Pipe shops that join spools, elbows and flanges need the work to turn slowly under a torch that stays nearly still. They need a welding positioner: a powered headstock with a hollow three-jaw chuck, which one welder can also shift along the pipe's axis by hand. Long pipe must pass right through it.

Both of the welder's hands stay on the torch, so turning is started and stopped without them. Unbalanced work must stay put if the power fails. The welding current has to return through turning work without harming the bearings. The machine stands indoors on a concrete floor that takes M20 anchors, among spatter and grinding dust. The shop supplies 400 V three-phase from a 16 A socket.

| Target or limit | Value |
|---|---|
| Volume | 40 a year |
| Chuck, nominal | 500 mm |
| Payload | 500 kg, centred 300 mm ahead of the chuck's face and 150 mm off the axis |
| Torque at the chuck | 900 N m |
| Turning | endless, both ways, 0.15 to 1 rpm |
| Drive rating | 370 W at most |
| Pipe gripped outside | 30 to 273 mm |
| Flanges gripped outside | up to 405 mm |
| Pipe passed through | 114.3 mm |
| Swing of the work over the machine's base | 550 mm radius |
| Axis above the floor | 700 to 900 mm |
| Shift along the axis | at least 600 mm, 60 N at the hand, fully loaded |
| Holding when parked | 500 N along the axis |
| Welding return | 500 A, 50% duty |
| Emergency stops | ISO 13850, at the machine and at the welder's place |
| Space, over all movements | 1,800 x 850 x 1,250 mm high |
| Mass | 850 kg |

The designer's answer:

## What 500 kg does, 300 mm out

The payload weighs 4.9 kN. At 150 mm off the axis it asks 4,905 x 0.15 = 736 N m, so the 900 N m rating has a fifth in hand.

With the chuck and its flange in place, the load hangs 510 mm ahead of the housing's front plate. Two supports 430 mm apart under the carriage then see 4.9 x 930 / 430 = 10.6 kN down at the front and 5.7 kN up at the rear. The carriage must be held down as well as carried.

## Keeping the axis empty

Pipe of 114.3 mm has to pass through, so nothing may sit behind the spindle. That rules out most simple drives.

| Choice | Option | Result |
|---|---|---|
| Drive | Gearbox in line with the spindle | Blocks the pipe, unless its own bore exceeds 114 mm |
| | **Gearbox below, pinion and ring gear** | Bore stays free; adds a 5:1 step |
| Bearings | Seats bored in the welded housing | Two large, true bores in a weldment |
| | **Separate ground tube** | The housing needs one milled seat |
| Carriage | Plain slides | 1,100 kg x 9.81 x 0.15 = 1.6 kN, or 360 N at the handle, and tipping adds more |
| | **Rollers on flat rails** | About 25 N, estimated |
| Welding return | Clamp on the work | The cable winds up |
| | **Brushes on a turning ring** | Turns endlessly |

## The hollow spindle

The bore is 150 mm. Bending at the front bearing is 4.9 kN x 522 mm = 2.6 kN m. On the 195 mm waist that gives 5 MPa, so the passage sets the size, not the strength.

Tapered roller bearings 32940 and 32938 stand back to back, 170 mm between their middles. The payload loads them with 20 kN and 15 kN. Two M190 x 3 nuts set the preload, and a lip seal closes each end.

## From 1,400 rpm to one

A 250 W brake motor gives 250 / 147 = 1.7 N m. The double worm reducer (300:1) and the 18 and 90 tooth gears make 1,500:1. At an assumed efficiency of 0.48 the spindle gets 1,220 N m, and 1 rpm needs 54 Hz. At 0.15 rpm the motor turns at only 225 rpm, so it has an encoder, and a separate fan ventilates the housing.

The inverter's current limit allows about 1,800 N m. That is 360 N m at the reducer, which is rated at 610. The teeth then carry 1,800 / 0.18 = 10 kN, which bends the pinion's teeth with about 160 MPa. The ring gear measures 368 mm over its tips and clears the roof by 11 mm.

Three turned pillars tie the drive's bracket to the rear bearing cap. Machined faces, not welds, therefore set the gears' centres. The worms resist back-driving, and the 4 N m spring brake faces only 736 / 1,500 = 0.5 N m before losses.

## Gripping pipe and flanges

The chuck is bought, with a 210 mm bore. Our stepped top jaws grip 25 to 310 mm on their noses. Turned round, their steps reach past 405 mm. With 300 N m on the key I estimate 75 kN of total grip when oiled and 45 kN dry.

## Shifting a tonne by hand

Four yoke rollers carry the saddle; four eccentric rollers under the rails hold it down. I estimate 9 kN on the worst upper roller and 3.6 kN on the worst lower one. Hence the rails are hardened.

A 20-tooth, module 2 pinion moves the carriage 126 mm a turn. To park, 5 N m on a star knob makes 5 / (0.2 x 0.010) = 2.5 kN. It squeezes a bar on the bed from both sides, which at a friction of 0.2 holds 1 kN. The clamp floats, so it does not lift the carriage.

## Current, leads and dust

Current runs through chuck, flange, spindle and gear to a bronze ring. Two 32 mm brushes take 250 A each, or 31 A/cm2, and a 70 mm2 cable leads to an insulated stud. No cable crosses the turning axis.

The electrics sit in a closed compartment behind a gasketed hatch, away from brush dust and grease. Leads enter through a sealed plate. A two-way foot switch starts and stops the turning, so the welder's hands stay on the torch. Its lead and the mains lead trail on the floor. The mains plug fits the shop's 400 V, 16 A socket, and a 6 A breaker protects the machine. Stop buttons on the panel and on the foot switch open a safety relay, which removes the inverter's torque and releases the brake to its spring.

## Making forty a year

Forty sets a year do not repay casting patterns. Plate is cut and welded, and only threads and the faces that locate something are machined afterwards.

| Pieces | Material | Process |
|---|---|---|
| Bed beams, cross tubes, rail seats | S235 | Sawn, welded; seats milled afterwards |
| Housing plates | S235 | Laser or plasma, welded; foot and bearing seat milled |
| Saddle, drive bracket, rear cap | S235 | Plasma, milled |
| Rails | 42CrMo4 | Milled, hardened, ground |
| Bearing tube | S355 | Turned, ground |
| Spindle | 42CrMo4 | Turned, ground |
| Ring gear, drive pinion | 42CrMo4 | Turned, hobbed |
| Top jaws | 42CrMo4 | Milled, hardened, ground |
| Shoes, lock clamp | C45 | Sawn, milled |
| Pillars, caps, nuts | C45, rear cap S235 | Turned; rear cap as above |
| Chuck flange | C45 | Plasma, milled, ground |
| Return ring | Phosphor bronze | Turned |
| Covers, electrics plate | Sheet steel | Laser |

Chuck, motor, reducer, bearings, rollers, seals, handwheel, brushes and switchgear are bought.

## Building it, and getting back in

The bed comes first, then the saddle rolls on from the end and the stops follow. The housing is dowelled to the saddle, which keeps the spindle parallel to the rails. Bearings and spindle are built and preloaded on the bench and enter from the front as one cartridge. Rear cap, ring gear and drive follow from the rear, then chuck, apron and covers.

For service, the drive comes out at the rear on its bracket. A port on the left reaches the spindle nuts, and a slot on the right the rear grease nipple.

## Check against the brief

| Target | Verdict |
|---|---|
| 40 a year | Met by choice of process |
| 500 mm chuck | Met |
| 500 kg payload | To be tested: the jaws also see about 4.9 kN x 0.26 m = 1.3 kN m of tipping. Over a 74 mm jaw nose that is a pair of 18 kN forces, against 45 / 3 = 15 kN of dry grip on each jaw, so how the jaws and scroll hold it has to be worked out first |
| 900 N m | To be tested: 1,220 calculated near full speed, but the worms lose more at 0.15 rpm |
| 0.15 to 1 rpm, endless | Top speed and endless turning met; smoothness at 0.15 rpm to be tested |
| Holding without power | Met at the spindle by the brake; not met for fully unbalanced work on small pipe, see below |
| 370 W | Met: 250 W motor, 370 W inverter |
| Pipe 30 to 273 mm | Met: 25 to 310 |
| Flanges to 405 mm | Met with the jaws turned round: about 515 at the outer step |
| 114.3 mm through | Met: 150 |
| 550 mm swing | Met: about 695 to the stop screws' heads |
| Axis height | Met: 800 |
| 600 mm shift | Met: 730 |
| 60 N at the hand | To be tested; 25 estimated |
| 500 N parked | Met: 1 kN calculated |
| 500 A return | To be tested for heating; not met for the bearings when the return lead is off, see below |
| ISO 13850 | Two stops fitted; function to be tested |
| Space | Met: 1,560 x 739 x 1,110, without the loose foot switch and floor leads |
| 850 kg | Met: about 700, estimated |

I accept this trade-off:

- **Anchors:** at the front of its travel the payload hangs 440 mm ahead of the front anchors, so the bed must be bolted down. Its six pads take M20 anchors; the payload pulls on the rear pair with about 4.9 x 440 / 1,280 = 1.7 kN, before the machine's own weight helps.

Three faults I do not accept. They must be put right before release; the model still has neither the driver nor the interlock described here, nor the guards against dust:

- **Small pipe:** a dry grip of 45 kN at a friction of 0.2 holds 736 N m only above about 165 mm diameter, and an oiled one of 75 kN only above about 100 mm. Since the grip has no reserve even at these diameters, a driver on the chuck's face must carry the torque of unbalanced work, both ways. How it takes hold of the work has to be worked out. On 60 mm pipe, 736 N m is 736 / 0.03 = 25 kN at the surface, so a clamp that relies on the same friction needs about 123 kN of grip, which thin pipe may not bear. A lug welded to the pipe avoids that, but the buyer must allow it.
- **Return lead:** the spindle is not insulated from the frame. The bearings are spared only while the return lead is on its stud; without it, welding current can also burn the thin earth wires. An interlock must keep the welding source off whenever the circuit through the stud is open, also in mid-weld. The signal that proves this circuit closed has to be worked out, and so does the input through which it stops the source. For that the buyer must name the welding sources.
- **Open rails and louvres:** rails and rack have no covers. Scrapers push spatter off the rails, but the rack needs brushing. Its teeth face up, so it needs a cover, or a brush on each side of the pinion. The fan and louvres need a filter, since grinding dust can reach the gears and brushes through them.

design.py (build123d, millimetres) builds the pieces and their assembly, and ends with product, the parts list, where each made piece names the folder of its shop programs. Its other words: bodies: what moves as one, the first standing still; joins: how the copies of a body hold; joints: a tree, each at 0 in the pose drawn; stops: copies that meet at the end of a range; couples: gears, screws, belts and cables; springs: their two ends; cables: drawn only; order: each copy with the way it comes from, and how far; show: about six seconds of the product at work; stands: false if it is held, hung or bolted down; mounted: what a wall, door or bench holds; yearly: how many are made in a year; spec: the ratings, loads, sizes and flows of such a product; drives: what moves each axis; tools: tool points with their payload. Part 1 of 4:

FILE: design.py
"""Pipe-welding headstock: a 500 mm hollow three-jaw chuck on a worm-driven spindle, wound along its bed by hand."""

from math import acos, atan2, cos, degrees, hypot, pi, radians, sin, sqrt, tan

from build123d import *


# ---------------------------------------------------------------- standard sizes
PITCH = {4: 0.7, 6: 1, 8: 1.25, 10: 1.5, 12: 1.75, 16: 2, 20: 2.5}  # ISO 261, coarse
CORE = {4: 3.3, 6: 5, 8: 6.8, 10: 8.5, 12: 10.2, 16: 14, 20: 17.5}  # tap drills
CLEAR = {4: 4.5, 6: 6.6, 8: 9, 10: 11, 12: 13.5, 16: 17.5}  # ISO 273, medium
CAP_HEAD = {4: (7, 3), 6: (10, 5), 8: (13, 6), 10: (16, 8), 12: (18, 10)}  # ISO 4762: head, key
COUNTERBORE = {8: (15, 9), 10: (17, 11), 12: (19, 13)}  # diameter, depth
HEXAGON = {4: (7, 2.8, 3.2), 6: (10, 4, 5.2), 8: (13, 5.3, 6.8), 10: (16, 6.4, 8.4), 12: (18, 7.5, 10.8), 16: (24, 10, 14.8)}  # flats, head, nut
WASHER = {12: (13, 24, 2.5), 16: (17, 30, 3)}  # ISO 7089
SUNK_HEAD = 2.24  # ISO 10642, times the thread
DEVICE_D, DEVICE_HOLE = 22, 22.5  # IEC 60947-5-1 pilot devices
PRESSURE_ANGLE = 20
LEAD_IN = 1
PILOT_PLAY, DOWEL_PRESS = 0.05, 0.02

# ---------------------------------------------------------------- bed
BED_L, BED_Y = 1400, -100
PAD_L, PAD_W, PAD_T, PAD_YS = 180, 100, 12, (-640, 0, 640)
ANCHOR_D, ANCHOR_X = 22, 155  # for M20 anchors between the beams
LEVEL_AT, LEVEL_L = (10, 35), 30  # a levelling screw beside each anchor
BEAM_W, BEAM_H, BEAM_WALL, BEAM_R, BEAM_X = 100, 60, 8, 12, 250
BEAM_IN, BEAM_TOP = BEAM_X - BEAM_W / 2, PAD_T + BEAM_H
BEAM_CAP_T, BEAM_CAP_LAND = 4, 4
CROSS_W, CROSS_H, CROSS_WALL, CROSS_R, CROSS_Z, CROSS_YS, VENT_D = 80, 30, 4, 6, 30, (-540, -180, 180, 540), 6
RAIL_SEAT_W, RAIL_SEAT_BAR, RAIL_SEAT_H = 50, 15, 13  # milled after welding, with a shoulder that lines up the rail
RAIL_L, RAIL_W, RAIL_H, RAIL_IN = 1380, 69, 21, 176
RAIL_TOP, RAIL_OUT = BEAM_TOP + RAIL_SEAT_H + RAIL_H, RAIL_IN + RAIL_W
RAIL_SCREW_X, RAIL_SCREW_YS = 233, [120 * (k - 5) for k in range(11)]
STOP_L, STOP_W, STOP_H, STOP_FACE, STOP_SCREW_YS = 50, 30, 20, 638, (-13, 13)
WHEEL_Y = 395
RACK_MODULE, RACK_PINION_TEETH, RACK_BACKLASH = 2, 20, 0.2
RACK_L, RACK_W, RACK_H, RACK_GAPS = 900, 20, 25, 141
RACK_PITCH = pi * RACK_MODULE
RACK_Y, RACK_Z = WHEEL_Y - 51 * RACK_PITCH, BEAM_TOP + RAIL_SEAT_BAR + 1
RACK_SCREW_Z, RACK_SCREW_YS, RACK_THREAD = 7.5, [200 * (k - 2) for k in range(5)], 13
RACK_PINION_R = RACK_MODULE * RACK_PINION_TEETH / 2
WHEEL_Z = RACK_Z + RACK_H - RACK_MODULE + RACK_PINION_R
LOCK_BAR_L, LOCK_BAR_W, LOCK_BAR_T, LOCK_BAR_AT = 800, 50, 10, (293, 20)  # along the right beam, for the lock's clamp

# ---------------------------------------------------------------- saddle and shoes; a shoe's origin is the rail's inner top edge
SADDLE_W, SADDLE_FRONT, SADDLE_T, SADDLE_R = 540, -65, 19, 10
SHOE_L, SHOE_W, SHOE_H, SHOE_IN, SHOE_LIFT, SHOE_YS = 110, 65, 55, -1, 5, (-10, 420)
SHOE_OUT = SHOE_IN + SHOE_W
SHOE_SCREWS = [(x, y) for x in (11, 52) for y in (-43, 43)]
ROLLER_D, ROLLER_BORE, ROLLER_W, ROLLER_RACE_D, ROLLER_IN = 52, 20, 25, 37, 23  # NUTR2052, for 9 kN at the front
ROLLER_X = ROLLER_IN + ROLLER_W / 2
ROLLER_POCKET, ROLLER_POCKET_R = (26, 64), 6.5
PIN_L, PIN_HEAD_D, PIN_PLAY, PIN_THREAD = ROLLER_IN + ROLLER_W, 28, 0.04, 18  # its head clamps the roller's race
KEEPER_T, KEEPER_TOP, KEEPER_WAIST, KEEPER_FOOT, KEEPER_FOOT_W, KEEPER_THREAD = 15, 50, -22, -57, 40, 17
KEEPER_SCREWS = [(y, ROLLER_D / 2) for y in (-25, 0, 25)]  # the middle one draws the roller's pin
UNDER_D, UNDER_W, UNDER_RACE_D, UNDER_SHOULDER = 35, 18, 21, (27, 0.8)  # KRE35, for 3.6 kN at the rear
STUD_L, STUD_THREAD, ECCENTRIC_D, ECCENTRIC_L, ECCENTRICITY = 32.5, 17, 20, 14, 1  # its stud is turned until the roller touches
UNDER_Z = -RAIL_H - UNDER_D / 2
GUIDE_SCREW_AT, GUIDE_SCREW_L, GUIDE_SCREW_TIP, GUIDE_SCREW_PLAY = (38, -RAIL_H / 2), 30, (8.5, 2), 0.03  # takes up the side play
SCRAPER_T, SCRAPER_H, SCRAPER_GAP, SCRAPER_SCREWS, SCRAPER_THREAD = 3, 40, 0.1, [(22, 30), (41, 30)], 11  # pushes spatter off the rail
SADDLE_Z = RAIL_TOP + SHOE_H
TRAVEL = (BED_Y - STOP_FACE - SHOE_YS[0] + SHOE_L / 2 + SCRAPER_T, BED_Y + STOP_FACE - SHOE_YS[1] - SHOE_L / 2 - SCRAPER_T)
SADDLE_SCREWS = [(side * (RAIL_IN + x), at + y) for side in (1, -1) for at in SHOE_YS for x, y in SHOE_SCREWS]
FOOT_BOLTS = [(x, y) for x in (-195, 195) for y in (65, 290, 425)]
FOOT_DOWELS, FOOT_DOWEL_D, FOOT_DOWEL_L, FOOT_DOWEL_PLAY = [(0, 60), (0, 430)], 12, 30, 0.03  # keep the spindle parallel to the rails

# ---------------------------------------------------------------- housing; heights of its cross plates count from the spindle
HOUSE_W, HOUSE_D, AXIS_H, CROWN, SHOULDER, SLOPE = 500, 480, 620, 205, 80, 45
FOOT_Z = SADDLE_Z + SADDLE_T
AXIS_Z = FOOT_Z + AXIS_H
TOP_Z = AXIS_Z + CROWN
FRONT_T, BOTTOM_T, SIDE_T, TOP_T, SILL_T, COVER_T = 20, 21, 12, 10, 10, 2
WALL_LIFT, FLOOR_Z = 2, FOOT_Z + BOTTOM_T  # the walls end above the foot, which is faced after welding
INNER = HOUSE_W / 2 - SIDE_T
RIDGE = HOUSE_W / 2 - SHOULDER
TOP_BEND_R, EAVE_LAND = 16, 2
EAVE = CROWN - SHOULDER - EAVE_LAND
TOE, TOE_LOW, TOE_HIGH = 50, 250, 390
SLOT_L, SLOT_W, SLOT_AT = 90, 32, (217, 463)  # the grease gun's way to the rear bearing
GROMMET_WALL, GROMMET_RIM, GROMMET_BARB, GROMMET_TAB = 2, 2, 0.3, (30, 3, 12)  # a blind grommet with a pull tab keeps fingers out of it
BOSS_GAP = 0.5  # room for the laser's scatter
GUSSET_LEG, GUSSET_CLIP, GUSSETS = 80, 12, [(1, 150), (1, 340), (-1, 340)]  # side and y
BOSS_D, BOSS_H, BOSS_PROUD = 45, 20, 2
BOSS_COLLAR_D, BOSS_COLLAR_T = 56, BOSS_H - BOSS_PROUD - TOP_T  # bears under the top plate
EYE_Y = 445  # a sling round the spindle's nose takes the front
SILL_H, SILL_ROW = 80, 35
SILL_Z = FLOOR_Z + SILL_ROW
BOND_X, STUD_X, MAINS_X, PEDAL_X = -200, -150, 10, 130
SILL_THREADS = [(BOND_X, 6, 1), (STUD_X, 24, 1.5), (MAINS_X, 20, 1.5), (PEDAL_X, 16, 1.5)]
COVER_FOOT, COVER_SCREW_ZS, COVER_THREAD = -530, (-500, -305, -110, 85), 14
COVER_SCREWS = [(side * (INNER + SIDE_T / 2), z) for side in (1, -1) for z in COVER_SCREW_ZS]
FAN_AT, FAN_W, FAN_T, FAN_HOLES = (-60, -408), 120, 25, 105
LOUVRE_L, LOUVRE_W, LOUVRE_PITCH, OUTLET_AT = 80, 6, 12, (120, -440)
COVER_STUD = (BOND_X, -370)
BOND_LOOP_AT, BOND_LOOP_ZS = (-215, 310), (305, 360)  # slack in the cover's earth bond, to draw the tail tube out of the housing
TAIL_D, TAIL_WALL, TAIL_L = 160, 3, 177  # a fixed tube leads long work from the spindle's bore out through the cover
HATCH_Y, HATCH_Z, HATCH_W, HATCH_H, HATCH_R, HATCH_LAP = 140, 420, 210, 396, 10, 20  # in the left side, facing the electrics
HATCH_SCREWS = [(x * (HATCH_W + HATCH_LAP) / 2, z * (HATCH_H + HATCH_LAP) / 4) for x in (-1, 1) for z in (-2, -1, 0, 1, 2)]
HATCH_STUD, GASKET_T, GASKET_SQUEEZE = (-20, 175), 3, 1
PORT_Y, PORT_W, PORT_H, PORT_LAP = 280, 110, 200, 16  # in the left side, to the spindle's nuts and the gear's teeth
PORT_SCREWS = [(x * (PORT_W + PORT_LAP) / 2, z * (PORT_H + PORT_LAP) / 2) for x in (-1, 1) for z in (-1, 1)]
BULKHEAD_X, BULKHEAD_Y, BULKHEAD_TOP, BULKHEAD_T, BULKHEAD_R = -80, 258, 634, 6, 8  # shuts the electrics off from brush dust and grease

# ---------------------------------------------------------------- control panel; x runs down the right shoulder
PANEL_AT, PANEL_W, PANEL_L, PANEL_T = (61, 295), 98, 340, 2
WINDOW_LOW, WINDOW_HIGH, WINDOW_L, WINDOW_R = 132, 189, 290, 11  # milled level after bending
PANEL_SCREWS = [(x, y) for x in (-30, 30) for y in (-158, 158)]
METER_CUT, METERS = (22.2, 92.4), [(-24, -50), (-24, 60)]  # IEC 61554, 96 x 24
STOP_AT, KNOB_AT, SELECTOR_AT, *BUTTONS = DEVICES = [(18, 60 * (k - 2)) for k in range(5)]

# ---------------------------------------------------------------- apron; its origin is the shaft at the side plate's face
APRON_FRONT, APRON_BACK, APRON_LOW, APRON_HIGH, APRON_T, APRON_R = -125, 75, -28, 99, 70, 12
APRON_STEP_Y, APRON_STEP = 51, 23  # clears saddle and rack
APRON_SCREWS = [(x, 80) for x in (-105, -35, 55)]  # their holes' play sets the mesh with the rack
BUSH_BORE, BUSH_D, BUSH_L, BUSH_FLANGE_D, BUSH_FLANGE = 20, 26, 12, 32, 2
SHAFT_PLAY, END_PLAY = 0.05, 0.1
SHAFT_X, SHAFT_TEETH_W, SHAFT_COLLAR_D = RAIL_OUT + 1, 18, 28
SHAFT_JOURNAL = HOUSE_W / 2 + APRON_STEP - BUSH_FLANGE - END_PLAY - SHAFT_X
SHAFT_SEAT = HOUSE_W / 2 + APRON_T + BUSH_FLANGE + END_PLAY - SHAFT_X
WHEEL_D, WHEEL_RIM, WHEEL_BORE, WHEEL_HUB_L, WHEEL_DISH = 200, 22, 18, 30, 35
SHAFT_L, SHAFT_THREAD = SHAFT_SEAT + WHEEL_HUB_L - 1, 16
WHEEL_KEY = (6, 6, 20, 3.5)  # DIN 6885: width, height, length, depth in the shaft

# ---------------------------------------------------------------- lock; the clamp's origin is where the knob's tip meets the lock bar
LOCK_Y, LOCK_AT, LOCK_L, LOCK_KNOB_D = -70, 60, 180, 63
CLAMP_IN, CLAMP_OUT, CLAMP_LOW, CLAMP_HIGH, CLAMP_T = -11, 24, -22, 45, 25
CLAMP_LIP, CLAMP_THROAT, CLAMP_FLOAT, CLAMP_THREAD = -7, 10, 1, 20  # it floats, so that it squeezes the bar and does not lift the carriage
CLAMP_WAY_W, CLAMP_WAY_TOP, CLAMP_WAY_R, CLAMP_WAY_FLOOR = CLAMP_T + 0.1, 3, 5.5, LOCK_AT + CLAMP_IN - 1  # in the apron

# ---------------------------------------------------------------- chuck; its origin is the middle of the face
CHUCK_D, CHUCK_H, CHUCK_BORE, CHUCK_EDGE_R, FACE_Y, JAW_ANGLE = 500, 115, 210, 4, -210, 50
RING_D, RING_R, RING_DEPTH = 300, 1.5, 0.6  # centring ring on the face
OILER_D, OILER_L, OILER_R, OILER_ANGLE = 10, 12, 195, -45  # in the face, over the spiral
RIM_OILER_DEPTH, RIM_OILER_ANGLE = 70, 150  # in the rim, to the crown's teeth
PILOT_D, PILOT_DEPTH, CHUCK_BOLT_CIRCLE, CHUCK_THREAD = 440, 4.5, 465, 30  # GB/T 4346 mount of a 500 chuck
FACE_T, CAVITY_D, HUB_D, HUB_END, HUB_PLAY = 34, 394, 250, 96, 0.1
HUB_SCREW_CIRCLE, HUB_THREAD = 230, 18
JAWS, JAW_W, JAW_L, JAW_OPEN, JAW_RANGE, JAW_PLAY = 3, 40, 155, 150, (12.5, 155), 0.1
JAW_ANGLES = [360 / JAWS * k for k in range(JAWS)]
KEY_ANGLES = [a + 180 / JAWS for a in JAW_ANGLES]
GUIDE_TOP, GUIDE_BOTTOM, GUIDE_GAP, SLOT_DEPTH = 10, 24, 25, 41
MASTER_L, MASTER_PROUD, MASTER_ROOT, MASTER_TEETH, MASTER_NECK = 150, 2, 33.8, 39.7, 24
TENON_W, TENON_L, TENON_H, TENON_RELIEF, TENON_PLAY, TENON_GAP = 16, 38, 4.5, 42, 0.04, 0.5
TONGUE_W, TONGUE_H = 18, 3  # along the jaw, as in ISO 3442
JAW_SCREW_SPAN, JAW_SCREW_SEAT, JAW_THREAD = 90, 10, 26
JAW_STEPS, STEP_R, NOSE_LAND, NOSE_L = [(52, 74), (103, 48), (JAW_L, 22)], 150, 10, 9
STEP_CROWN = 0.3  # ground off each step after hardening, which leaves a land
SERRATION_LAND, SERRATION_PITCH, SERRATION_W, SERRATION_DEPTH = 3, 6, 2, 1.2  # on the nose and both risers
JAW_SCREWS = [(JAW_L / 2 + side * JAW_SCREW_SPAN / 2, 0) for side in (-1, 1)]
SCROLL_D, SCROLL_AT, SCROLL_LAND = 392, FACE_T + END_PLAY, 22.4
SPIRAL_PITCH, SPIRAL_START, SPIRAL_ARCS, SPIRAL_W, SPIRAL_DEPTH = 12.7, 130, 29, 6.2, 6  # six arcs a turn
TOOTH_W, TOOTH_OUT_R, TOOTH_IN_R = 6.2, 120, 200  # crescent teeth fit every turn of the spiral
BEVEL_TEETH, CROWN_TEETH, BEVEL_ANGLE, BEVEL_DEPTH = 10, 90, 30, 77.5
ADDENDUM, DEDENDUM, BEVEL_BACKLASH = 0.8, 1.05, 0.04  # in modules, on each gear
CROWN_IN, BEVEL_TOE, BEVEL_HEEL = 152, 155, 193  # from the chuck's axis
CROWN_IN_R = 0.8  # the boring bar's nose
BEVEL_D, BEVEL_NECK_D, BEVEL_JOURNAL, BEVEL_END, BEVEL_PLAY = 50, 30, 198, 248, 0.08
STEM_D, STEM_END, DOG_AT, DOG_GROOVE_W, DOG_GROOVE_D = 16, 107, 235, 6, 40
SOCKET, SOCKET_DEPTH, SOCKET_PILOT, SOCKET_PILOT_DEPTH = 19, 22, 19.5, 28  # for a 19 mm square key
BACK_AT, BACK_T, BACK_D, COLLAR_D, NOTCH_W, NOTCH_FLOOR = 110, 5.5, 393.4, 294, 20, 22  # back cover
BACK_HUB_T, COLLAR_H = BACK_AT - HUB_END, BACK_AT - SCROLL_AT - SCROLL_LAND - END_PLAY
FLANGE_D, FLANGE_T, SPIGOT_H = 496, 20, 4
NOSE_BOLT_CIRCLE, NOSE_DOWEL_D, DOWEL_PLAY = 236, 12, 0.3  # the pilot centres, the dowel only clocks

# ---------------------------------------------------------------- spindle and bearings; places along y
FRONT_BEARING = (200, 280, 51, 39, 250, 270)  # 32940: bore, outside, width, cup's width, ends of the raceway
REAR_BEARING = (190, 260, 45, 34, 229, 250)  # 32938
TUBE_D, TUBE_BODY_D, TUBE_BORE, TUBE_Y, TUBE_L, CONE_SET = 320, 318, 240, -20, 230, 6  # a cartridge, finished before it is bolted in
CUP_STEP_D, CUP_STEP_L = 260, 10  # behind the 32940's cup: clears its cage and leaves a lip to draw it by
TUBE_FLANGE_D, TUBE_CIRCLE, TUBE_SEAT_D, TUBE_SEAT_DEPTH, TUBE_PLAY = 380, 350, 384, 1, 0.2
TUBE_FLANGE_T, TUBE_PILOT_END = TUBE_SEAT_DEPTH - TUBE_Y, FRONT_T - TUBE_Y
FRONT_CONE_Y, REAR_CONE_Y = TUBE_Y + CONE_SET, TUBE_Y + TUBE_L - CONE_SET
NIPPLE_AT, NIPPLE_ANGLE, NIPPLE_THREAD = 11, 33, 10  # one between each seal and its bearing; the rear one points at the slot
CAP_T, CAP_SPIGOT, CAP_LIP, CAP_GAP, CAP_CIRCLE, CAP_THREAD = 16, 4, 4, 1, 300, 16
REAR_CAP_D, REAR_CAP_T, REAR_CAP_RECESS, REAR_CAP_CIRCLE, ARM_ROOT, ARM_TIP = 344, 19, 2, 290, 80, 52  # its arms carry the drive
REAR_CAP_Y = TUBE_Y + TUBE_L - REAR_CAP_RECESS + REAR_CAP_T
SEAL_BORE, SEAL_D, SEAL_W = 220, 250, 15  # DIN 3760
NOSE_Y = FACE_Y + CHUCK_H + FLANGE_T
SPINDLE_BORE, NOSE_D, NOSE_T, NOSE_PILOT_D, NOSE_PILOT_L, WAIST_D = 150, 270, 30, 180, 20, 195
FRONT_SEAT_D, REAR_SEAT_D, SEAT_RUN = FRONT_BEARING[0] + 0.03, REAR_BEARING[0] - 0.02, 3  # m6 and h6
RELIEF_W, RELIEF_DEPTH = 3, 0.5  # run-out for the grinding wheel
SLEEVE_L, NUT_D, NUT_T, NUT_THREAD, NUT_PITCH, NUT_HOLE = 26, 218, 16, 190, 3, (10, 8)
NUT_Y = REAR_CONE_Y + SLEEVE_L
THREAD_RELIEF_Y, THREAD_RELIEF_W, THREAD_RELIEF_D, THREAD_END_Y = NUT_Y - 8, 6, 185, NUT_Y + 2 * NUT_T + 2

# ---------------------------------------------------------------- drive
MODULE, GEAR_TEETH, PINION_TEETH, BACKLASH = 4, 90, 18, 0.1  # backlash on each gear
GEAR_Y, GEAR_W, GEAR_WEB, GEAR_DISH_D, GEAR_PILOT_D, GEAR_PILOT_L = 266, 50, 26, 320, 185, 6
GEAR_BOLT_CIRCLE, GEAR_THREAD, GEAR_DOWEL_D, GEAR_DOWEL_L = 168, 18, 8, 24
PINION_W, PINION_BORE, PINION_KEY, PINION_ANGLE = 54, 35, (10, 8, 45, 5), 20  # the angle counts from plumb
PINION_Y = GEAR_Y - (PINION_W - GEAR_W) / 2
CENTRES = MODULE * (GEAR_TEETH + PINION_TEETH) / 2
PINION_AT = (CENTRES * sin(radians(PINION_ANGLE)), -CENTRES * cos(radians(PINION_ANGLE)))
END_WASHER_D, END_WASHER_T = 48, 6
PILLARS, PILLAR_D, PILLAR_L = [(200, -60), (-48, -240), (-195, -100)], 40, 92  # hold the bracket square to the bearings
PILLAR_SPIGOT_D, PILLAR_SPIGOT_L, PILLAR_NECK_D, PILLAR_NECK_L, PILLAR_END = 20, 17, 13, 4, 40
BRACKET_T, BRACKET_R = 19, 8
BRACKET_EDGE = [(-225, 55), (-225, -115), (-65, -285), (130, -285), (225, -130), (225, -15), (85, -15), (85, -40), (30, -95), (-100, -95), (-172, -55), (-172, 55)]
REDUCER_Y = REAR_CAP_Y + PILLAR_L + BRACKET_T
REDUCER_PILOT, REDUCER_CIRCLE, REDUCER_W = 110, 130, 140  # NMRV 090 side face
WORM_2, WORM_1, WORM_DROP, INPUT_X, RATIO_1, RATIO_2 = 90, 50, 205, 10, 10, 30
MOTOR_FLANGE_D, MOTOR_PILOT, MOTOR_CIRCLE, MOTOR_SHAFT, MOTOR_FLANGE_T, MOTOR_L = 160, 110, 130, 14, 10, 270  # IEC 71 B5
MOTOR_KEY, MOTOR_BOX, MOTOR_BOX_AT, MOTOR_BOX_OUT = (5, 5, 22, 3), (84, 56, 70), 155, 110  # the terminal box stands on top
SENSOR_AT, SENSOR_GAP, SENSOR_L, INDEX_HEAD = (100, -30), 2, 60, 6  # sees the index screw's head once a turn

# ---------------------------------------------------------------- welding return
RETURN_D, RETURN_BORE, RETURN_T, RETURN_SCREW_CIRCLE, RETURN_THREAD = 308, 184, 10, 208, 13
RETURN_Y = GEAR_Y + GEAR_WEB
BRUSH_X, BRUSH_ZS, BRUSH_D, BRUSH_L, BRUSH_GAP = -131, (-27, 27), 32, 30, 3
BLOCK_OUT, BLOCK_IN, BLOCK_H, BLOCK_T, BLOCK_R, BLOCK_BOLTS = -222, -102, 148, 30, 8, [(-200, -35), (-200, 35)]
HOLDER_D, HOLDER_BORE, HOLDER_FLANGE_D, HOLDER_FLANGE, HOLDER_PLAY = 38, 32.2, 44, 4, 0.1
LINK_Y = REDUCER_Y + BLOCK_T
HOLDER_L = LINK_Y - RETURN_Y - RETURN_T - BRUSH_GAP
LINK_W, LINK_T, LINK_SCREW_ZS, LINK_THREAD, LINK_BOLT_Z = 44, 5, (-63, 63), 18, -130
PIGTAIL_D, PIGTAIL_SLOT, PIGTAIL_ZS, TAIL_LUG_T, TAIL_LUG_L, TAIL_LUG_BARREL = 8, 10, (-95, 95), 3, 32, 12  # 35 mm2 for 250 A
SPRING_WIRE, SPRING_D, SPRING_COILS, SPRING_FREE = 2.5, 30, 7, 50  # 38 N on each brush
SPRING_L = LINK_Y - RETURN_Y - RETURN_T - BRUSH_L
LUG_T, LUG_L, LUG_BARREL, STUD_COLLAR = 4, 50, 17, 22

# ---------------------------------------------------------------- electrics; from the middle of their plate, as seen through the hatch
PLATE_W, PLATE_H, PLATE_T, PLATE_Z, SPACER_L, SPACER_THREAD = 200, 304, 4, 436, 10, 7.5
PLATE_SCREWS = [(x, y) for x in (-90, 90) for y in (-142, 142)]
PLATE_STUD, EARTHS = (15, 138), [(-15, -172), (-88, 165), (30, 165)]  # the earth screws of mains lead, plate and hatch are in the bulkhead
EARTH_LUG_T, EARTH_LUG_L, EARTH_LUG_BARREL, WAVE_T = 1, 22, 5, 0.5
CLIP_W, CLIP_H, SENSOR_RUN = 19, 10, (395, 570)  # y and z of the sensor's lead along the right wall
UPPER_ROW, LOWER_ROW = 45, -95
UPPER_RAIL, LOWER_RAIL, DIN_END = (-38, UPPER_ROW, 116), (0, LOWER_ROW, 184), 10  # EN 60715, 35 x 7.5: x, y, length
DIN_SCREWS = [(x + side * (length / 2 - DIN_END), y) for x, y, length in (UPPER_RAIL, LOWER_RAIL) for side in (-1, 1)]
BREAKER, CONTACTOR, INVERTER = (-68, UPPER_ROW, 54, 86, 76), (-16, UPPER_ROW, 45, 60, 66), (60, UPPER_ROW, 72, 143, 135)  # x, y, width, height, depth
ISOLATOR, SUPPLY, RELAY, TERMINALS = (-72, LOWER_ROW, 36, 68, 62), (-32, LOWER_ROW, 40, 90, 106), (1, LOWER_ROW, 23, 100, 114), (50, LOWER_ROW, 72, 56, 52)
INVERTER_SCREWS = [(INVERTER[0] + x, INVERTER[1] + y) for x in (-28, 28) for y in (-79, 79)]
ISOLATOR_SHAFT = (6, 150)  # to a handle on the hatch cover, which comes off only with the supply cut
ENTRY_Y, ENTRY, ENTRY_SLOT, ENTRY_SLOT_R, ENTRY_SCREWS = -207, (200, 44, 6), (166, 32), 5, (-92, 92)  # the leads' sealed way through the bulkhead
LEADS = {"mains": (-72, -9, 10), "motor": (50, -9, 10), "encoder": (72, -9, 7), "brake": (20, 9, 7), "fan": (31, 9, 4), "pedal": (42, 9, 7),
         "sensor": (53, 9, 4), "stop": (64, 9, 6), "panel": (75, 9, 7)}  # place in the entry plate, and diameter
PEDAL, PEDAL_HOOD = (170, 110, 22), (130, 3)


# ================================================================ helpers
def polar(r, angle):
    return r * cos(radians(angle)), r * sin(radians(angle))


def circle_of(d, count, first=0):
    return [polar(d / 2, first + 360 / count * k) for k in range(count)]


CHUCK_BOLTS = circle_of(CHUCK_BOLT_CIRCLE, 6, 30)
HUB_SCREWS = circle_of(HUB_SCREW_CIRCLE, 6, 30)
DOG_SCREWS = [polar(DOG_AT, a) for a in KEY_ANGLES]
NOSE_BOLTS, NOSE_DOWEL = circle_of(NOSE_BOLT_CIRCLE, 8, 22.5), polar(NOSE_BOLT_CIRCLE / 2, 0)
CAP_SCREWS, REAR_CAP_SCREWS, TUBE_SCREWS = circle_of(CAP_CIRCLE, 6), circle_of(REAR_CAP_CIRCLE, 12, 15), circle_of(TUBE_CIRCLE, 12, 15)
GEAR_BOLTS, GEAR_DOWEL = circle_of(GEAR_BOLT_CIRCLE, 12, 15), polar(GEAR_BOLT_CIRCLE / 2, 0)
RETURN_SCREWS, INDEX_SCREW = circle_of(RETURN_SCREW_CIRCLE, 6), polar(RETURN_SCREW_CIRCLE / 2, 30)
REDUCER_SCREWS, MOTOR_BOLTS = circle_of(REDUCER_CIRCLE, 4, 45), circle_of(MOTOR_CIRCLE, 4, 45)
FAN_SCREWS = [(x * FAN_HOLES / 2, y * FAN_HOLES / 2) for x in (-1, 1) for y in (-1, 1)]
ON_FLOOR, HANGING = (Align.CENTER, Align.CENTER, Align.MIN), (Align.CENTER, Align.CENTER, Align.MAX)


def facing(way, across):
    """A way of placing: the piece's z points along way and its x along across."""
    return lambda x, y, z: Location(Plane((x, y, z), x_dir=across, z_dir=way))


up, down = facing((0, 0, 1), (1, 0, 0)), facing((0, 0, -1), (1, 0, 0))
fore, aft, back = facing((0, -1, 0), (1, 0, 0)), facing((0, 1, 0), (1, 0, 0)), facing((0, 1, 0), (-1, 0, 0))
right, left = facing((1, 0, 0), (0, 1, 0)), facing((-1, 0, 0), (0, -1, 0))


def on(z, points):
    return [up(x, y, z) for x, y in points]


def under(z, points):
    return [down(x, y, z) for x, y in points]


def turned(*corners):
    """Half section of a round piece through its corners: (diameter, z), or (diameter, z, chamfer)."""
    spots, outline = [Vector(c[0] / 2, c[1]) for c in corners], []
    for k, (corner, spot) in enumerate(zip(corners, spots)):
        beside = (spots[k - 1], spots[(k + 1) % len(spots)])
        outline += [spot + (other - spot).normalized() * corner[2] for other in beside] if len(corner) > 2 else [spot]
    return Plane.XZ * Face(Wire.make_polygon(outline))


def lathed(*corners):
    with BuildPart() as piece:
        revolve(turned(*corners), Axis.Z)
    return piece.part


def bore(d, depth, places):
    with Locations(*places):
        Cylinder(d / 2, depth, align=HANGING, mode=Mode.SUBTRACT)


def core_depth(size, depth):
    """How deep the tap drill goes for a blind thread."""
    return depth + 3 * PITCH[size]


def point(d):
    """Height of a 118 degree drill point."""
    return d / 2 / tan(radians(59))


def tapped(size, depth, places):
    core, end = CORE[size], core_depth(size, depth)
    hole = Solid.revolve(turned((0, 0), (size, 0), (size, -depth), (core, -depth), (core, -end), (0, -end - point(core))), 360, Axis.Z)
    with Locations(*places):
        add(hole, mode=Mode.SUBTRACT)


def counterbored(size, depth, places):
    bore(CLEAR[size], depth, places)
    bore(*COUNTERBORE[size], places)


def blind(d, depth, places):
    with Locations(*places):
        add(Solid.revolve(turned((0, 0), (d, 0), (d, -depth), (0, -depth - point(d))), 360, Axis.Z), mode=Mode.SUBTRACT)


def countersunk(size, depth, places):
    bore(CLEAR[size], depth, places)
    with Locations(*places):
        Cone(0, SUNK_HEAD * size / 2, SUNK_HEAD * size / 2, align=HANGING, mode=Mode.SUBTRACT)


def keyed(key, d, z):
    """Where a key lies in its seat."""
    return Location(Plane((d / 2 - key[3], 0, z), x_dir=(0, 0, 1), z_dir=(1, 0, 0)))


def keyseat(key, d, z):
    """Seat of a DIN 6885 key in a shaft of diameter d, on its +x side."""
    width, _, length, depth = key
    add(keyed(key, d, z) * slug(length, width, depth), mode=Mode.SUBTRACT)


def slug(length, width, height):
    with BuildPart() as piece:
        with BuildSketch():
            SlotOverall(length, width)
        extrude(amount=height)
    return piece.part


def keyway_top(key, d):
    """From the axis to the floor of the hub's keyway."""
    return d / 2 - key[3] + key[1] + 0.3


def keyway(key, d, length):
    Box(keyway_top(key, d), key[0], length, align=(Align.MIN, Align.CENTER, Align.MIN), mode=Mode.SUBTRACT)


def involute(angle):
    return tan(angle) - angle


def spur_gaps(module, teeth, backlash):
    """The tooth spaces of an involute spur gear; a tooth stands on +x."""
    pitch_r = module * teeth / 2
    base, root, past = pitch_r * cos(radians(PRESSURE_ANGLE)), pitch_r - 1.25 * module, pitch_r + 1.2 * module
    start = max(base, root)

    def flank(r, side):
        half = (pi * module / 2 + backlash) / (2 * pitch_r) - involute(radians(PRESSURE_ANGLE)) + involute(acos(base / max(r, base)))
        return Vector(polar(r, side * degrees(half)))

    edges = [Edge.make_three_point_arc(flank(root, -1), (root, 0), flank(root, 1)), Edge.make_line(flank(past, -1), flank(past, 1))]
    for side in (1, -1):
        edges.append(Edge.make_spline([flank(start + (past - start) * (k / 6) ** 1.5, side) for k in range(7)]))
        if root < base:
            edges.append(Edge.make_line(flank(root, side), flank(base, side)))
    gap = Face(Wire(edges))
    if root < base:  # the round that a hob leaves in a small wheel
        gap = gap.fillet_2d(0.47 * module, gap.vertices().sort_by(Axis.X)[:2])
    return [gap.rotate(Axis.Z, 360 / teeth * (k + 0.5)) for k in range(teeth)]


def tip_d(module, teeth):
    return module * (teeth + 2)


# ================================================================ bed
def make_foot_pad():
    with BuildPart() as pad:
        with BuildSketch():
            with Locations((BEAM_IN + BEAM_W - PAD_L / 2 - ANCHOR_X, 0)):
                RectangleRounded(PAD_L, PAD_W, 8)
            Circle(ANCHOR_D / 2, mode=Mode.SUBTRACT)
        extrude(amount=PAD_T)
        bore(12, PAD_T, on(PAD_T, [LEVEL_AT]))
    return pad.part


def make_bed_beam():
    with BuildPart() as beam:
        with BuildSketch(Plane.XZ):
            RectangleRounded(BEAM_W, BEAM_H, BEAM_R)
            RectangleRounded(BEAM_W - 2 * BEAM_WALL, BEAM_H - 2 * BEAM_WALL, BEAM_R - BEAM_WALL, mode=Mode.SUBTRACT)
        extrude(amount=BED_L / 2, both=True)
        bore(CLEAR[10], BEAM_WALL, on(BEAM_H / 2, [(RAIL_SCREW_X - BEAM_X, y) for y in RAIL_SCREW_YS]))
    return beam.part


def make_beam_cap():
    with BuildPart() as cap:
        with BuildSketch():
            RectangleRounded(BEAM_W - 2 * BEAM_CAP_LAND, BEAM_H - 2 * BEAM_CAP_LAND, BEAM_R - BEAM_CAP_LAND)
        extrude(amount=BEAM_CAP_T)
    return cap.part


def make_cross_tube():
    with BuildPart() as tube:
        with BuildSketch(Plane.YZ):
            RectangleRounded(CROSS_W, CROSS_H, CROSS_R)
            RectangleRounded(CROSS_W - 2 * CROSS_WALL, CROSS_H - 2 * CROSS_WALL, CROSS_R - CROSS_WALL, mode=Mode.SUBTRACT)
        extrude(amount=BEAM_IN, both=True)
        bore(VENT_D, CROSS_WALL, [down(0, 0, -CROSS_H / 2)])
    return tube.part


RAIL_SEAT_SCREWS = [(RAIL_SCREW_X - BEAM_IN, y) for y in RAIL_SCREW_YS]


def make_rail_seat():
    with BuildPart() as seat:
        Box(RAIL_SEAT_W, RAIL_L, RAIL_SEAT_BAR, align=(Align.MIN, Align.CENTER, Align.MIN))
        with Locations((0, 0, RAIL_SEAT_H)):
            Box(RAIL_OUT - BEAM_IN, RAIL_L, RAIL_SEAT_BAR, align=(Align.MIN, Align.CENTER, Align.MIN), mode=Mode.SUBTRACT)
        bore(8, RAIL_SEAT_H, on(RAIL_SEAT_H, RAIL_SEAT_SCREWS))
    return seat.part


def make_lock_bar():
    with BuildPart() as bar:
        Box(LOCK_BAR_W, LOCK_BAR_L, LOCK_BAR_T, align=ON_FLOOR)
    return bar.part


RAIL_SCREWS = [(RAIL_SCREW_X - RAIL_IN, y) for y in RAIL_SCREW_YS]
RAIL_STOP_SCREWS = [(ROLLER_X, end * (STOP_FACE + STOP_L / 2) + y) for end in (-1, 1) for y in STOP_SCREW_YS]
RAIL_RACK_SCREWS = [right(RAIL_W, RACK_Y - BED_Y + y, RACK_Z + RACK_SCREW_Z - RAIL_TOP) for y in RACK_SCREW_YS]


def make_rail():
    with BuildPart() as rail:
        Box(RAIL_W, RAIL_L, RAIL_H, align=(Align.MIN, Align.CENTER, Align.MAX))
        counterbored(8, RAIL_H, on(0, RAIL_SCREWS))
        bore(8, RAIL_H, on(0, RAIL_STOP_SCREWS))
    return rail.part


def make_rack_rail():
    with BuildPart() as rail:
        add(make_rail())
        tapped(6, RACK_THREAD, RAIL_RACK_SCREWS)
    return rail.part


def make_rack():
    half, lean = (RACK_PITCH / 2 + RACK_BACKLASH / 2) / 2, tan(radians(PRESSURE_ANGLE)) * RACK_MODULE
    root = RACK_H - 2.25 * RACK_MODULE
    with BuildPart() as rack:
        with BuildSketch(Plane.YZ):
            Rectangle(RACK_L, RACK_H, align=(Align.CENTER, Align.MIN))
            with GridLocations(RACK_PITCH, 0, RACK_GAPS, 1):
                Polygon((1.25 * lean - half, root), (half - 1.25 * lean, root), (half + lean, RACK_H), (-half - lean, RACK_H), align=None, mode=Mode.SUBTRACT)
        extrude(amount=RACK_W)
        bore(CLEAR[6], RACK_W, [right(RACK_W, y, RACK_SCREW_Z) for y in RACK_SCREW_YS])
    return rack.part


def make_end_stop():
    with BuildPart() as stop:
        Box(STOP_W, STOP_L, STOP_H, align=ON_FLOOR)
        bore(CLEAR[8], STOP_H, on(STOP_H, [(0, y) for y in STOP_SCREW_YS]))
    return stop.part


# ================================================================ carriage
def make_saddle():
    with BuildPart() as saddle:
        with BuildSketch():
            with Locations((0, SADDLE_FRONT)):
                RectangleRounded(SADDLE_W, HOUSE_D - SADDLE_FRONT, SADDLE_R, align=(Align.CENTER, Align.MIN))
        extrude(amount=SADDLE_T)
        bore(10, SADDLE_T, on(SADDLE_T, SADDLE_SCREWS))
        bore(16, SADDLE_T, on(SADDLE_T, FOOT_BOLTS))
        bore(FOOT_DOWEL_D - DOWEL_PRESS, SADDLE_T, on(SADDLE_T, FOOT_DOWELS))
    return saddle.part


SHOE_KEEPER_SCREWS = [left(SHOE_IN, y, z) for y, z in KEEPER_SCREWS[::2]]
SHOE_SCRAPER_SCREWS = [way(x, end * SHOE_L / 2, z) for way, end in ((fore, -1), (aft, 1)) for x, z in SCRAPER_SCREWS]


def make_shoe():
    with BuildPart() as shoe:
        with Locations((SHOE_IN, 0, SHOE_H)):
            Box(SHOE_W, SHOE_L, SHOE_H - SHOE_LIFT, align=(Align.MIN, Align.CENTER, Align.MAX))
        with BuildSketch():
            with Locations((ROLLER_IN, 0)):
                RectangleRounded(*ROLLER_POCKET, ROLLER_POCKET_R, align=(Align.MIN, Align.CENTER))
        extrude(amount=SHOE_H, mode=Mode.SUBTRACT)
        bore(ROLLER_BORE, SHOE_W, [right(SHOE_OUT, 0, ROLLER_D / 2)])
        bore(PIN_HEAD_D, SHOE_OUT - ROLLER_X, [right(SHOE_OUT, 0, ROLLER_D / 2)])
        counterbored(10, SHOE_H - SHOE_LIFT, under(SHOE_LIFT, SHOE_SCREWS))
        tapped(10, KEEPER_THREAD, SHOE_KEEPER_SCREWS)
        tapped(6, SCRAPER_THREAD, SHOE_SCRAPER_SCREWS)
    return shoe.part


def make_keeper():
    """It stands beside the rail, and carries the under roller and the guide screw."""
    half = [(KEEPER_FOOT_W / 2, KEEPER_FOOT), (SHOE_L / 2, KEEPER_WAIST), (SHOE_L / 2, KEEPER_TOP)]
    with BuildPart() as keeper:
        with BuildSketch() as outline:
            Polygon(*half, *[(-x, y) for x, y in reversed(half)], align=None)
            fillet(outline.vertices(), 5)
        extrude(amount=KEEPER_T)
        bore(CLEAR[10], KEEPER_T, on(KEEPER_T, KEEPER_SCREWS))
        bore(ECCENTRIC_D, KEEPER_T, [up(ECCENTRICITY, UNDER_Z, KEEPER_T)])
        bore(12, KEEPER_T, on(KEEPER_T, [GUIDE_SCREW_AT]))
    return keeper.part


def make_scraper():
    with BuildPart() as scraper:
        with BuildSketch():
            with Locations((SHOE_IN, SCRAPER_GAP)):
                Rectangle(SHOE_W, SCRAPER_H, align=Align.MIN)
            with Locations(*SCRAPER_SCREWS):
                Circle(CLEAR[6] / 2, mode=Mode.SUBTRACT)
        extrude(amount=SCRAPER_T)
    return scraper.part


def make_roller_pin():
    d, head = ROLLER_BORE - PIN_PLAY, PIN_HEAD_D - PIN_PLAY
    with BuildPart() as pin:
        revolve(turned((0, 0), (d, 0, LEAD_IN), (d, PIN_L), (head, PIN_L, 0.5), (head, SHOE_OUT, 0.5), (0, SHOE_OUT)), Axis.Z)
        tapped(10, PIN_THREAD, [down(0, 0, 0)])
    return pin.part


def make_apron():
    with BuildPart() as apron:
        with BuildSketch():
            with Locations((APRON_FRONT, APRON_LOW)):
                RectangleRounded(APRON_BACK - APRON_FRONT, APRON_HIGH - APRON_LOW, APRON_R, align=Align.MIN)
        extrude(amount=APRON_T)
        chamfer(apron.faces().sort_by(Axis.Z)[-1].edges(), 2)
        with Locations((APRON_FRONT, APRON_LOW)):
            Box(APRON_BACK - APRON_FRONT, APRON_STEP_Y - APRON_LOW, APRON_STEP, align=Align.MIN, mode=Mode.SUBTRACT)
        bore(BUSH_D, APRON_T, [up(0, 0, APRON_T)])
        counterbored(10, APRON_T, on(APRON_T, APRON_SCREWS))
        with BuildSketch(Plane.XY.offset(CLAMP_WAY_FLOOR)):
            with Locations((LOCK_Y, CLAMP_WAY_TOP)):
                RectangleRounded(CLAMP_WAY_W, -2 * APRON_LOW, CLAMP_WAY_R, align=(Align.CENTER, Align.MAX))
        extrude(amount=APRON_T, mode=Mode.SUBTRACT)
        bore(CLEAR[10], APRON_HIGH, [aft(LOCK_Y, APRON_HIGH, LOCK_AT)])
    return apron.part


def make_lock_clamp():
    with BuildPart() as clamp:
        with BuildSketch(Plane.XZ):
            Polygon((CLAMP_LIP, CLAMP_LOW), (CLAMP_OUT, CLAMP_LOW), (CLAMP_OUT, CLAMP_HIGH), (CLAMP_IN, CLAMP_HIGH), (CLAMP_IN, CLAMP_FLOAT), (CLAMP_THROAT, CLAMP_FLOAT),
                    (CLAMP_THROAT, -LOCK_BAR_T), (CLAMP_LIP, -LOCK_BAR_T), align=None)
        extrude(amount=CLAMP_T / 2, both=True)
        bore(10, CLAMP_HIGH, [up(0, 0, CLAMP_HIGH)])
        with Locations((0, 0, CLAMP_FLOAT + CLAMP_THREAD)):
            add(lathed((0, -point(CLEAR[10])), (CLEAR[10], 0), (CLEAR[10], CLAMP_HIGH), (0, CLAMP_HIGH)), mode=Mode.SUBTRACT)
    return clamp.part


def make_traverse_pinion():
    tip, journal, seat = tip_d(RACK_MODULE, RACK_PINION_TEETH), BUSH_BORE - SHAFT_PLAY, WHEEL_BORE - 0.02
    with BuildPart() as shaft:
        revolve(turned((0, 0), (tip, 0, 0.5), (tip, SHAFT_TEETH_W, 0.5), (SHAFT_COLLAR_D, SHAFT_TEETH_W), (SHAFT_COLLAR_D, SHAFT_JOURNAL), (journal, SHAFT_JOURNAL),
                       (journal, SHAFT_SEAT, 0.3), (seat, SHAFT_SEAT), (seat, SHAFT_L, LEAD_IN), (0, SHAFT_L)), Axis.Z)
        extrude(spur_gaps(RACK_MODULE, RACK_PINION_TEETH, RACK_BACKLASH / 2), SHAFT_TEETH_W, dir=(0, 0, 1), mode=Mode.SUBTRACT)
        keyseat(WHEEL_KEY, WHEEL_BORE, SHAFT_SEAT + WHEEL_HUB_L / 2)
        tapped(6, SHAFT_THREAD, [up(0, 0, SHAFT_L)])
    return shaft.part


# ================================================================ housing
def gable(foot, half, inset):
    """The housing's outline across the spindle, inset from its top and shoulders."""
    top, slope = CROWN - inset, RIDGE + CROWN - inset * sqrt(2)
    with BuildSketch() as outline:
        Polygon((-half, foot), (half, foot), (half, slope - half), (slope - top, top), (top - slope, top), (-half, slope - half), align=None)
        fillet(outline.vertices().group_by(Axis.Y)[-1], TOP_BEND_R + TOP_T - inset)
    return outline.sketch


def make_front_plate():
    with BuildPart() as plate:
        extrude(gable(WALL_LIFT - AXIS_H, INNER, TOP_T), FRONT_T)
        bore(TUBE_D, FRONT_T, [up(0, 0, FRONT_T)])
        bore(TUBE_SEAT_D, TUBE_SEAT_DEPTH, [up(0, 0, FRONT_T)])
        bore(12, FRONT_T, on(FRONT_T, TUBE_SCREWS))
    return plate.part


def make_bottom_plate():
    with BuildPart() as plate:
        with Locations((0, FRONT_T)):
            Box(2 * INNER, HOUSE_D - FRONT_T, BOTTOM_T, align=(Align.CENTER, Align.MIN, Align.MIN))
        bore(CLEAR[16], BOTTOM_T, on(BOTTOM_T, FOOT_BOLTS))
        bore(FOOT_DOWEL_D + FOOT_DOWEL_PLAY, BOTTOM_T, on(BOTTOM_T, FOOT_DOWELS))
    return plate.part


def side_plate():
    with BuildPart() as plate:
        with BuildSketch():
            Polygon((-TOE, WALL_LIFT), (HOUSE_D, WALL_LIFT), (HOUSE_D, AXIS_H + EAVE), (0, AXIS_H + EAVE), (0, TOE_HIGH), (-TOE, TOE_LOW), align=None)
        extrude(amount=SIDE_T)
        tapped(6, COVER_THREAD, [right(HOUSE_D, AXIS_H + z, SIDE_T / 2) for z in COVER_SCREW_ZS])
    return plate.part


RIGHT_SIDE_SCREWS = [(WHEEL_Y + x, WHEEL_Z - FOOT_Z + y) for x, y in APRON_SCREWS]
LEFT_SIDE_SCREWS = [(HATCH_Y + x, HATCH_Z - FOOT_Z + y) for x, y in HATCH_SCREWS] + [(PORT_Y + x, AXIS_H + y) for x, y in PORT_SCREWS]


def make_left_side_plate():
    with BuildPart() as plate:
        add(side_plate())
        with BuildSketch():
            with Locations((HATCH_Y, HATCH_Z - FOOT_Z)):
                RectangleRounded(HATCH_W, HATCH_H, HATCH_R)
            with Locations((PORT_Y, AXIS_H)):
                RectangleRounded(PORT_W, PORT_H, HATCH_R)
        extrude(amount=SIDE_T, mode=Mode.SUBTRACT)
        bore(6, SIDE_T, on(SIDE_T, LEFT_SIDE_SCREWS))
    return plate.part


def make_right_side_plate():
    with BuildPart() as plate:
        add(side_plate())
        with BuildSketch():
            with Locations(SLOT_AT):
                SlotOverall(SLOT_L, SLOT_W)
        extrude(amount=SIDE_T, mode=Mode.SUBTRACT)
        bore(10, SIDE_T, on(SIDE_T, RIGHT_SIDE_SCREWS))
    return plate.part


PANEL = Location((RIDGE, 0, CROWN), (0, SLOPE, 0)) * Pos(*PANEL_AT)


def make_top_plate():
    with BuildPart() as plate:
        with BuildSketch(Plane.XZ):
            add(gable(EAVE, HOUSE_W / 2, 0))
            add(gable(0, HOUSE_W / 2, TOP_T), mode=Mode.SUBTRACT)
        extrude(amount=-HOUSE_D)
        bore(BOSS_D + 2 * BOSS_GAP, TOP_T, [up(0, EYE_Y, CROWN)])
        with BuildSketch(Plane.YZ):
            with Locations((PANEL_AT[1], WINDOW_LOW)):
                RectangleRounded(WINDOW_L, WINDOW_HIGH - WINDOW_LOW, WINDOW_R, align=(Align.CENTER, Align.MIN))
        extrude(amount=HOUSE_W / 2, mode=Mode.SUBTRACT)
        bore(6, TOP_T, [PANEL * Pos(*at) for at in PANEL_SCREWS])
    return plate.part


BULKHEAD_FRONT, BULKHEAD_BACK, BULKHEAD_DEPTH = HATCH_Y - FRONT_T, HATCH_Y - BULKHEAD_Y, INNER + BULKHEAD_X
ENTRY_HOLES = [(x, ENTRY_Y) for x in ENTRY_SCREWS]


def make_bulkhead():
    """Bent to an L, whose long leg lies behind the electrics plate and shares its origin."""
    with BuildPart() as bulkhead:
        with BuildSketch(Plane.XZ.offset(PLATE_Z - BULKHEAD_TOP)):
            for inset, mode in ((0, Mode.ADD), (BULKHEAD_T, Mode.SUBTRACT)):
                with BuildSketch(mode=Mode.PRIVATE) as corner:
                    Rectangle(BULKHEAD_FRONT - BULKHEAD_BACK - inset, BULKHEAD_DEPTH - inset, align=Align.MIN)
                    fillet(corner.vertices().sort_by_distance((0, 0, 0))[0], BULKHEAD_R + BULKHEAD_T - inset)
                with Locations((BULKHEAD_BACK + inset, inset)):
                    add(corner.sketch, mode=mode)
        extrude(amount=BULKHEAD_TOP - FLOOR_Z)
        with BuildSketch():
            with Locations((0, ENTRY_Y)):
                RectangleRounded(*ENTRY_SLOT, ENTRY_SLOT_R)
        extrude(amount=BULKHEAD_T, mode=Mode.SUBTRACT)
        bore(6, BULKHEAD_T, on(BULKHEAD_T, PLATE_SCREWS + EARTHS))
        bore(4, BULKHEAD_T, on(BULKHEAD_T, ENTRY_HOLES))
    return bulkhead.part


def make_bulkhead_roof():
    with BuildPart() as roof:
        with BuildSketch() as outline:
            Rectangle(BULKHEAD_DEPTH, BULKHEAD_Y - FRONT_T, align=Align.MAX)
            fillet(outline.vertices().sort_by_distance((0, 0, 0))[0], BULKHEAD_R + BULKHEAD_T)
        extrude(amount=BULKHEAD_T)
    return roof.part


def make_gusset():
    with BuildPart() as gusset:
        with BuildSketch():
            Polygon((GUSSET_CLIP, 0), (GUSSET_LEG, 0), (GUSSET_LEG, GUSSET_CLIP), (GUSSET_CLIP, GUSSET_LEG), (0, GUSSET_LEG), (0, GUSSET_CLIP), align=None)
        extrude(amount=SIDE_T)
    return gusset.part


def make_sill():
    with BuildPart() as sill:
        with Locations((0, -SILL_ROW)):
            Box(2 * INNER, SILL_H, SILL_T, align=(Align.CENTER, Align.MIN, Align.MIN))
        for x, size, _ in SILL_THREADS:
            bore(size, SILL_T, [up(x, 0, SILL_T)])
    return sill.part

def make_eye_boss():
    with BuildPart() as boss:
        revolve(turned((0, 0), (BOSS_COLLAR_D, 0), (BOSS_COLLAR_D, BOSS_COLLAR_T), (BOSS_D, BOSS_COLLAR_T), (BOSS_D, BOSS_H, LEAD_IN), (0, BOSS_H)), Axis.Z)
        bore(20, BOSS_H, [up(0, 0, BOSS_H)])
    return boss.part


NIPPLE_SEATS = [(TUBE_FLANGE_D, FRONT_BEARING[1], NIPPLE_AT), (TUBE_BODY_D - TUBE_PLAY, REAR_BEARING[1], TUBE_L - NIPPLE_AT)]  # outside, inside, z
NIPPLES = [Rot(0, 0, NIPPLE_ANGLE) * right(outside / 2, 0, z) for outside, _, z in NIPPLE_SEATS]
FRONT_SEAT, REAR_SEAT = CONE_SET + FRONT_BEARING[2], TUBE_L - CONE_SET - REAR_BEARING[2]
CUP_STEP_END = FRONT_SEAT + CUP_STEP_L
SEAT_RELIEFS = [(FRONT_BEARING[1], (FRONT_SEAT - RELIEF_W, FRONT_SEAT)), (REAR_BEARING[1], (REAR_SEAT, REAR_SEAT + RELIEF_W))]


def make_bearing_tube():
    front, rear, pilot, body = FRONT_BEARING[1], REAR_BEARING[1], TUBE_D - TUBE_PLAY, TUBE_BODY_D - TUBE_PLAY
    with BuildPart() as tube:
        revolve(turned((front, 0, LEAD_IN), (TUBE_FLANGE_D, 0, LEAD_IN), (TUBE_FLANGE_D, TUBE_FLANGE_T, 0.5), (pilot, TUBE_FLANGE_T), (pilot, TUBE_PILOT_END), (body, TUBE_PILOT_END + 3),
                       (body, TUBE_L, 0.5), (rear, TUBE_L, LEAD_IN), (rear, REAR_SEAT), (TUBE_BORE, REAR_SEAT), (TUBE_BORE, CUP_STEP_END),
                       (CUP_STEP_D, CUP_STEP_END), (CUP_STEP_D, FRONT_SEAT), (front, FRONT_SEAT)), Axis.Z)
        for d, ends in SEAT_RELIEFS:
            revolve(turned(*[(floor, z) for floor, way in ((d - 1, 1), (d + 2 * RELIEF_DEPTH, -1)) for z in ends[::way]]), Axis.Z, mode=Mode.SUBTRACT)
        bore(CLEAR[12], TUBE_FLANGE_T, under(0, TUBE_SCREWS))
        tapped(8, CAP_THREAD, under(0, CAP_SCREWS) + on(TUBE_L, REAR_CAP_SCREWS))
        for nipple, (outside, inside, _) in zip(NIPPLES, NIPPLE_SEATS):
            bore(7, (outside - inside) / 2 + 1, [nipple])
        bore(8, NIPPLE_THREAD, NIPPLES)
    return tube.part


def make_rear_cover():
    with BuildPart() as cover:
        with BuildSketch():
            add(gable(COVER_FOOT, HOUSE_W / 2, 0))
            Circle(TAIL_D / 2 - TAIL_WALL, mode=Mode.SUBTRACT)
            with Locations(FAN_AT, OUTLET_AT), GridLocations(0, LOUVRE_PITCH, 1, 9):
                SlotOverall(LOUVRE_L, LOUVRE_W, mode=Mode.SUBTRACT)
            with Locations(FAN_AT), Locations(*FAN_SCREWS):
                Circle(CLEAR[4] / 2, mode=Mode.SUBTRACT)
            with Locations(*COVER_SCREWS, COVER_STUD):
                Circle(CLEAR[6] / 2, mode=Mode.SUBTRACT)
        extrude(amount=COVER_T)
    return cover.part


def make_tail_tube():
    with BuildPart() as tube:
        with BuildSketch():
            Circle(TAIL_D / 2)
            Circle(TAIL_D / 2 - TAIL_WALL, mode=Mode.SUBTRACT)
        extrude(amount=TAIL_L)
    return tube.part


HANDLE_AT = (ISOLATOR[0], PLATE_Z + ISOLATOR[1] - HATCH_Z)


def make_hatch_cover():
    with BuildPart() as cover:
        with BuildSketch():
            RectangleRounded(HATCH_W + 2 * HATCH_LAP, HATCH_H + 2 * HATCH_LAP, HATCH_R)
            with Locations(*HATCH_SCREWS, HATCH_STUD):
                Circle(CLEAR[6] / 2, mode=Mode.SUBTRACT)
            with Locations(HANDLE_AT):
                Circle(DEVICE_HOLE / 2, mode=Mode.SUBTRACT)
        extrude(amount=COVER_T)
    return cover.part


def make_hatch_gasket():
    with BuildPart() as gasket:
        with BuildSketch():
            RectangleRounded(HATCH_W + 2 * HATCH_LAP, HATCH_H + 2 * HATCH_LAP, HATCH_R)
            RectangleRounded(HATCH_W, HATCH_H, HATCH_R, mode=Mode.SUBTRACT)
            with Locations(*HATCH_SCREWS):
                Circle(CLEAR[6] / 2, mode=Mode.SUBTRACT)
        extrude(amount=GASKET_T)
    return gasket.part


def make_inspection_cover():
    with BuildPart() as cover:
        with BuildSketch():
            RectangleRounded(PORT_W + 2 * PORT_LAP, PORT_H + 2 * PORT_LAP, HATCH_R)
            with Locations(*PORT_SCREWS):
                Circle(CLEAR[6] / 2, mode=Mode.SUBTRACT)
        extrude(amount=COVER_T)
    return cover.part


def make_control_panel():
    with BuildPart() as panel:
        with BuildSketch():
            RectangleRounded(PANEL_W, PANEL_L, 4)
            with Locations(*METERS):
                Rectangle(*METER_CUT, mode=Mode.SUBTRACT)
            with Locations(*DEVICES):
                Circle(DEVICE_HOLE / 2, mode=Mode.SUBTRACT)
            with Locations(*PANEL_SCREWS):
                Circle(CLEAR[6] / 2, mode=Mode.SUBTRACT)
        extrude(amount=PANEL_T)
    return panel.part


def make_electrics_plate():
    with BuildPart() as plate:
        with BuildSketch():
            RectangleRounded(PLATE_W, PLATE_H, 5)
        extrude(amount=PLATE_T)
        bore(CLEAR[6], PLATE_T, on(PLATE_T, [*PLATE_SCREWS, PLATE_STUD]))
        bore(4, PLATE_T, on(PLATE_T, INVERTER_SCREWS + DIN_SCREWS))
    return plate.part


# ================================================================ spindle
# Its shoulders, from the flange's face
SEAL_SHOULDER, CONE_SHOULDER = NOSE_T, FRONT_CONE_Y - NOSE_Y
FRONT_SEAT_END, REAR_SEAT_START = CONE_SHOULDER + FRONT_BEARING[2] + SEAT_RUN, REAR_CONE_Y - REAR_BEARING[2] - SEAT_RUN - NOSE_Y
THREAD_RELIEF, THREAD_END, SPINDLE_END = THREAD_RELIEF_Y - NOSE_Y, THREAD_END_Y - NOSE_Y, GEAR_Y + GEAR_PILOT_L - NOSE_Y
SPINDLE_SEATS = [(SEAL_BORE, SEAL_SHOULDER, CONE_SHOULDER), (FRONT_SEAT_D, CONE_SHOULDER, FRONT_SEAT_END), (REAR_SEAT_D, REAR_SEAT_START, THREAD_RELIEF),
                 (GEAR_PILOT_D - PILOT_PLAY, THREAD_END, SPINDLE_END)]
GEAR_DOWEL_DEPTH = GEAR_DOWEL_L / 2 + 3
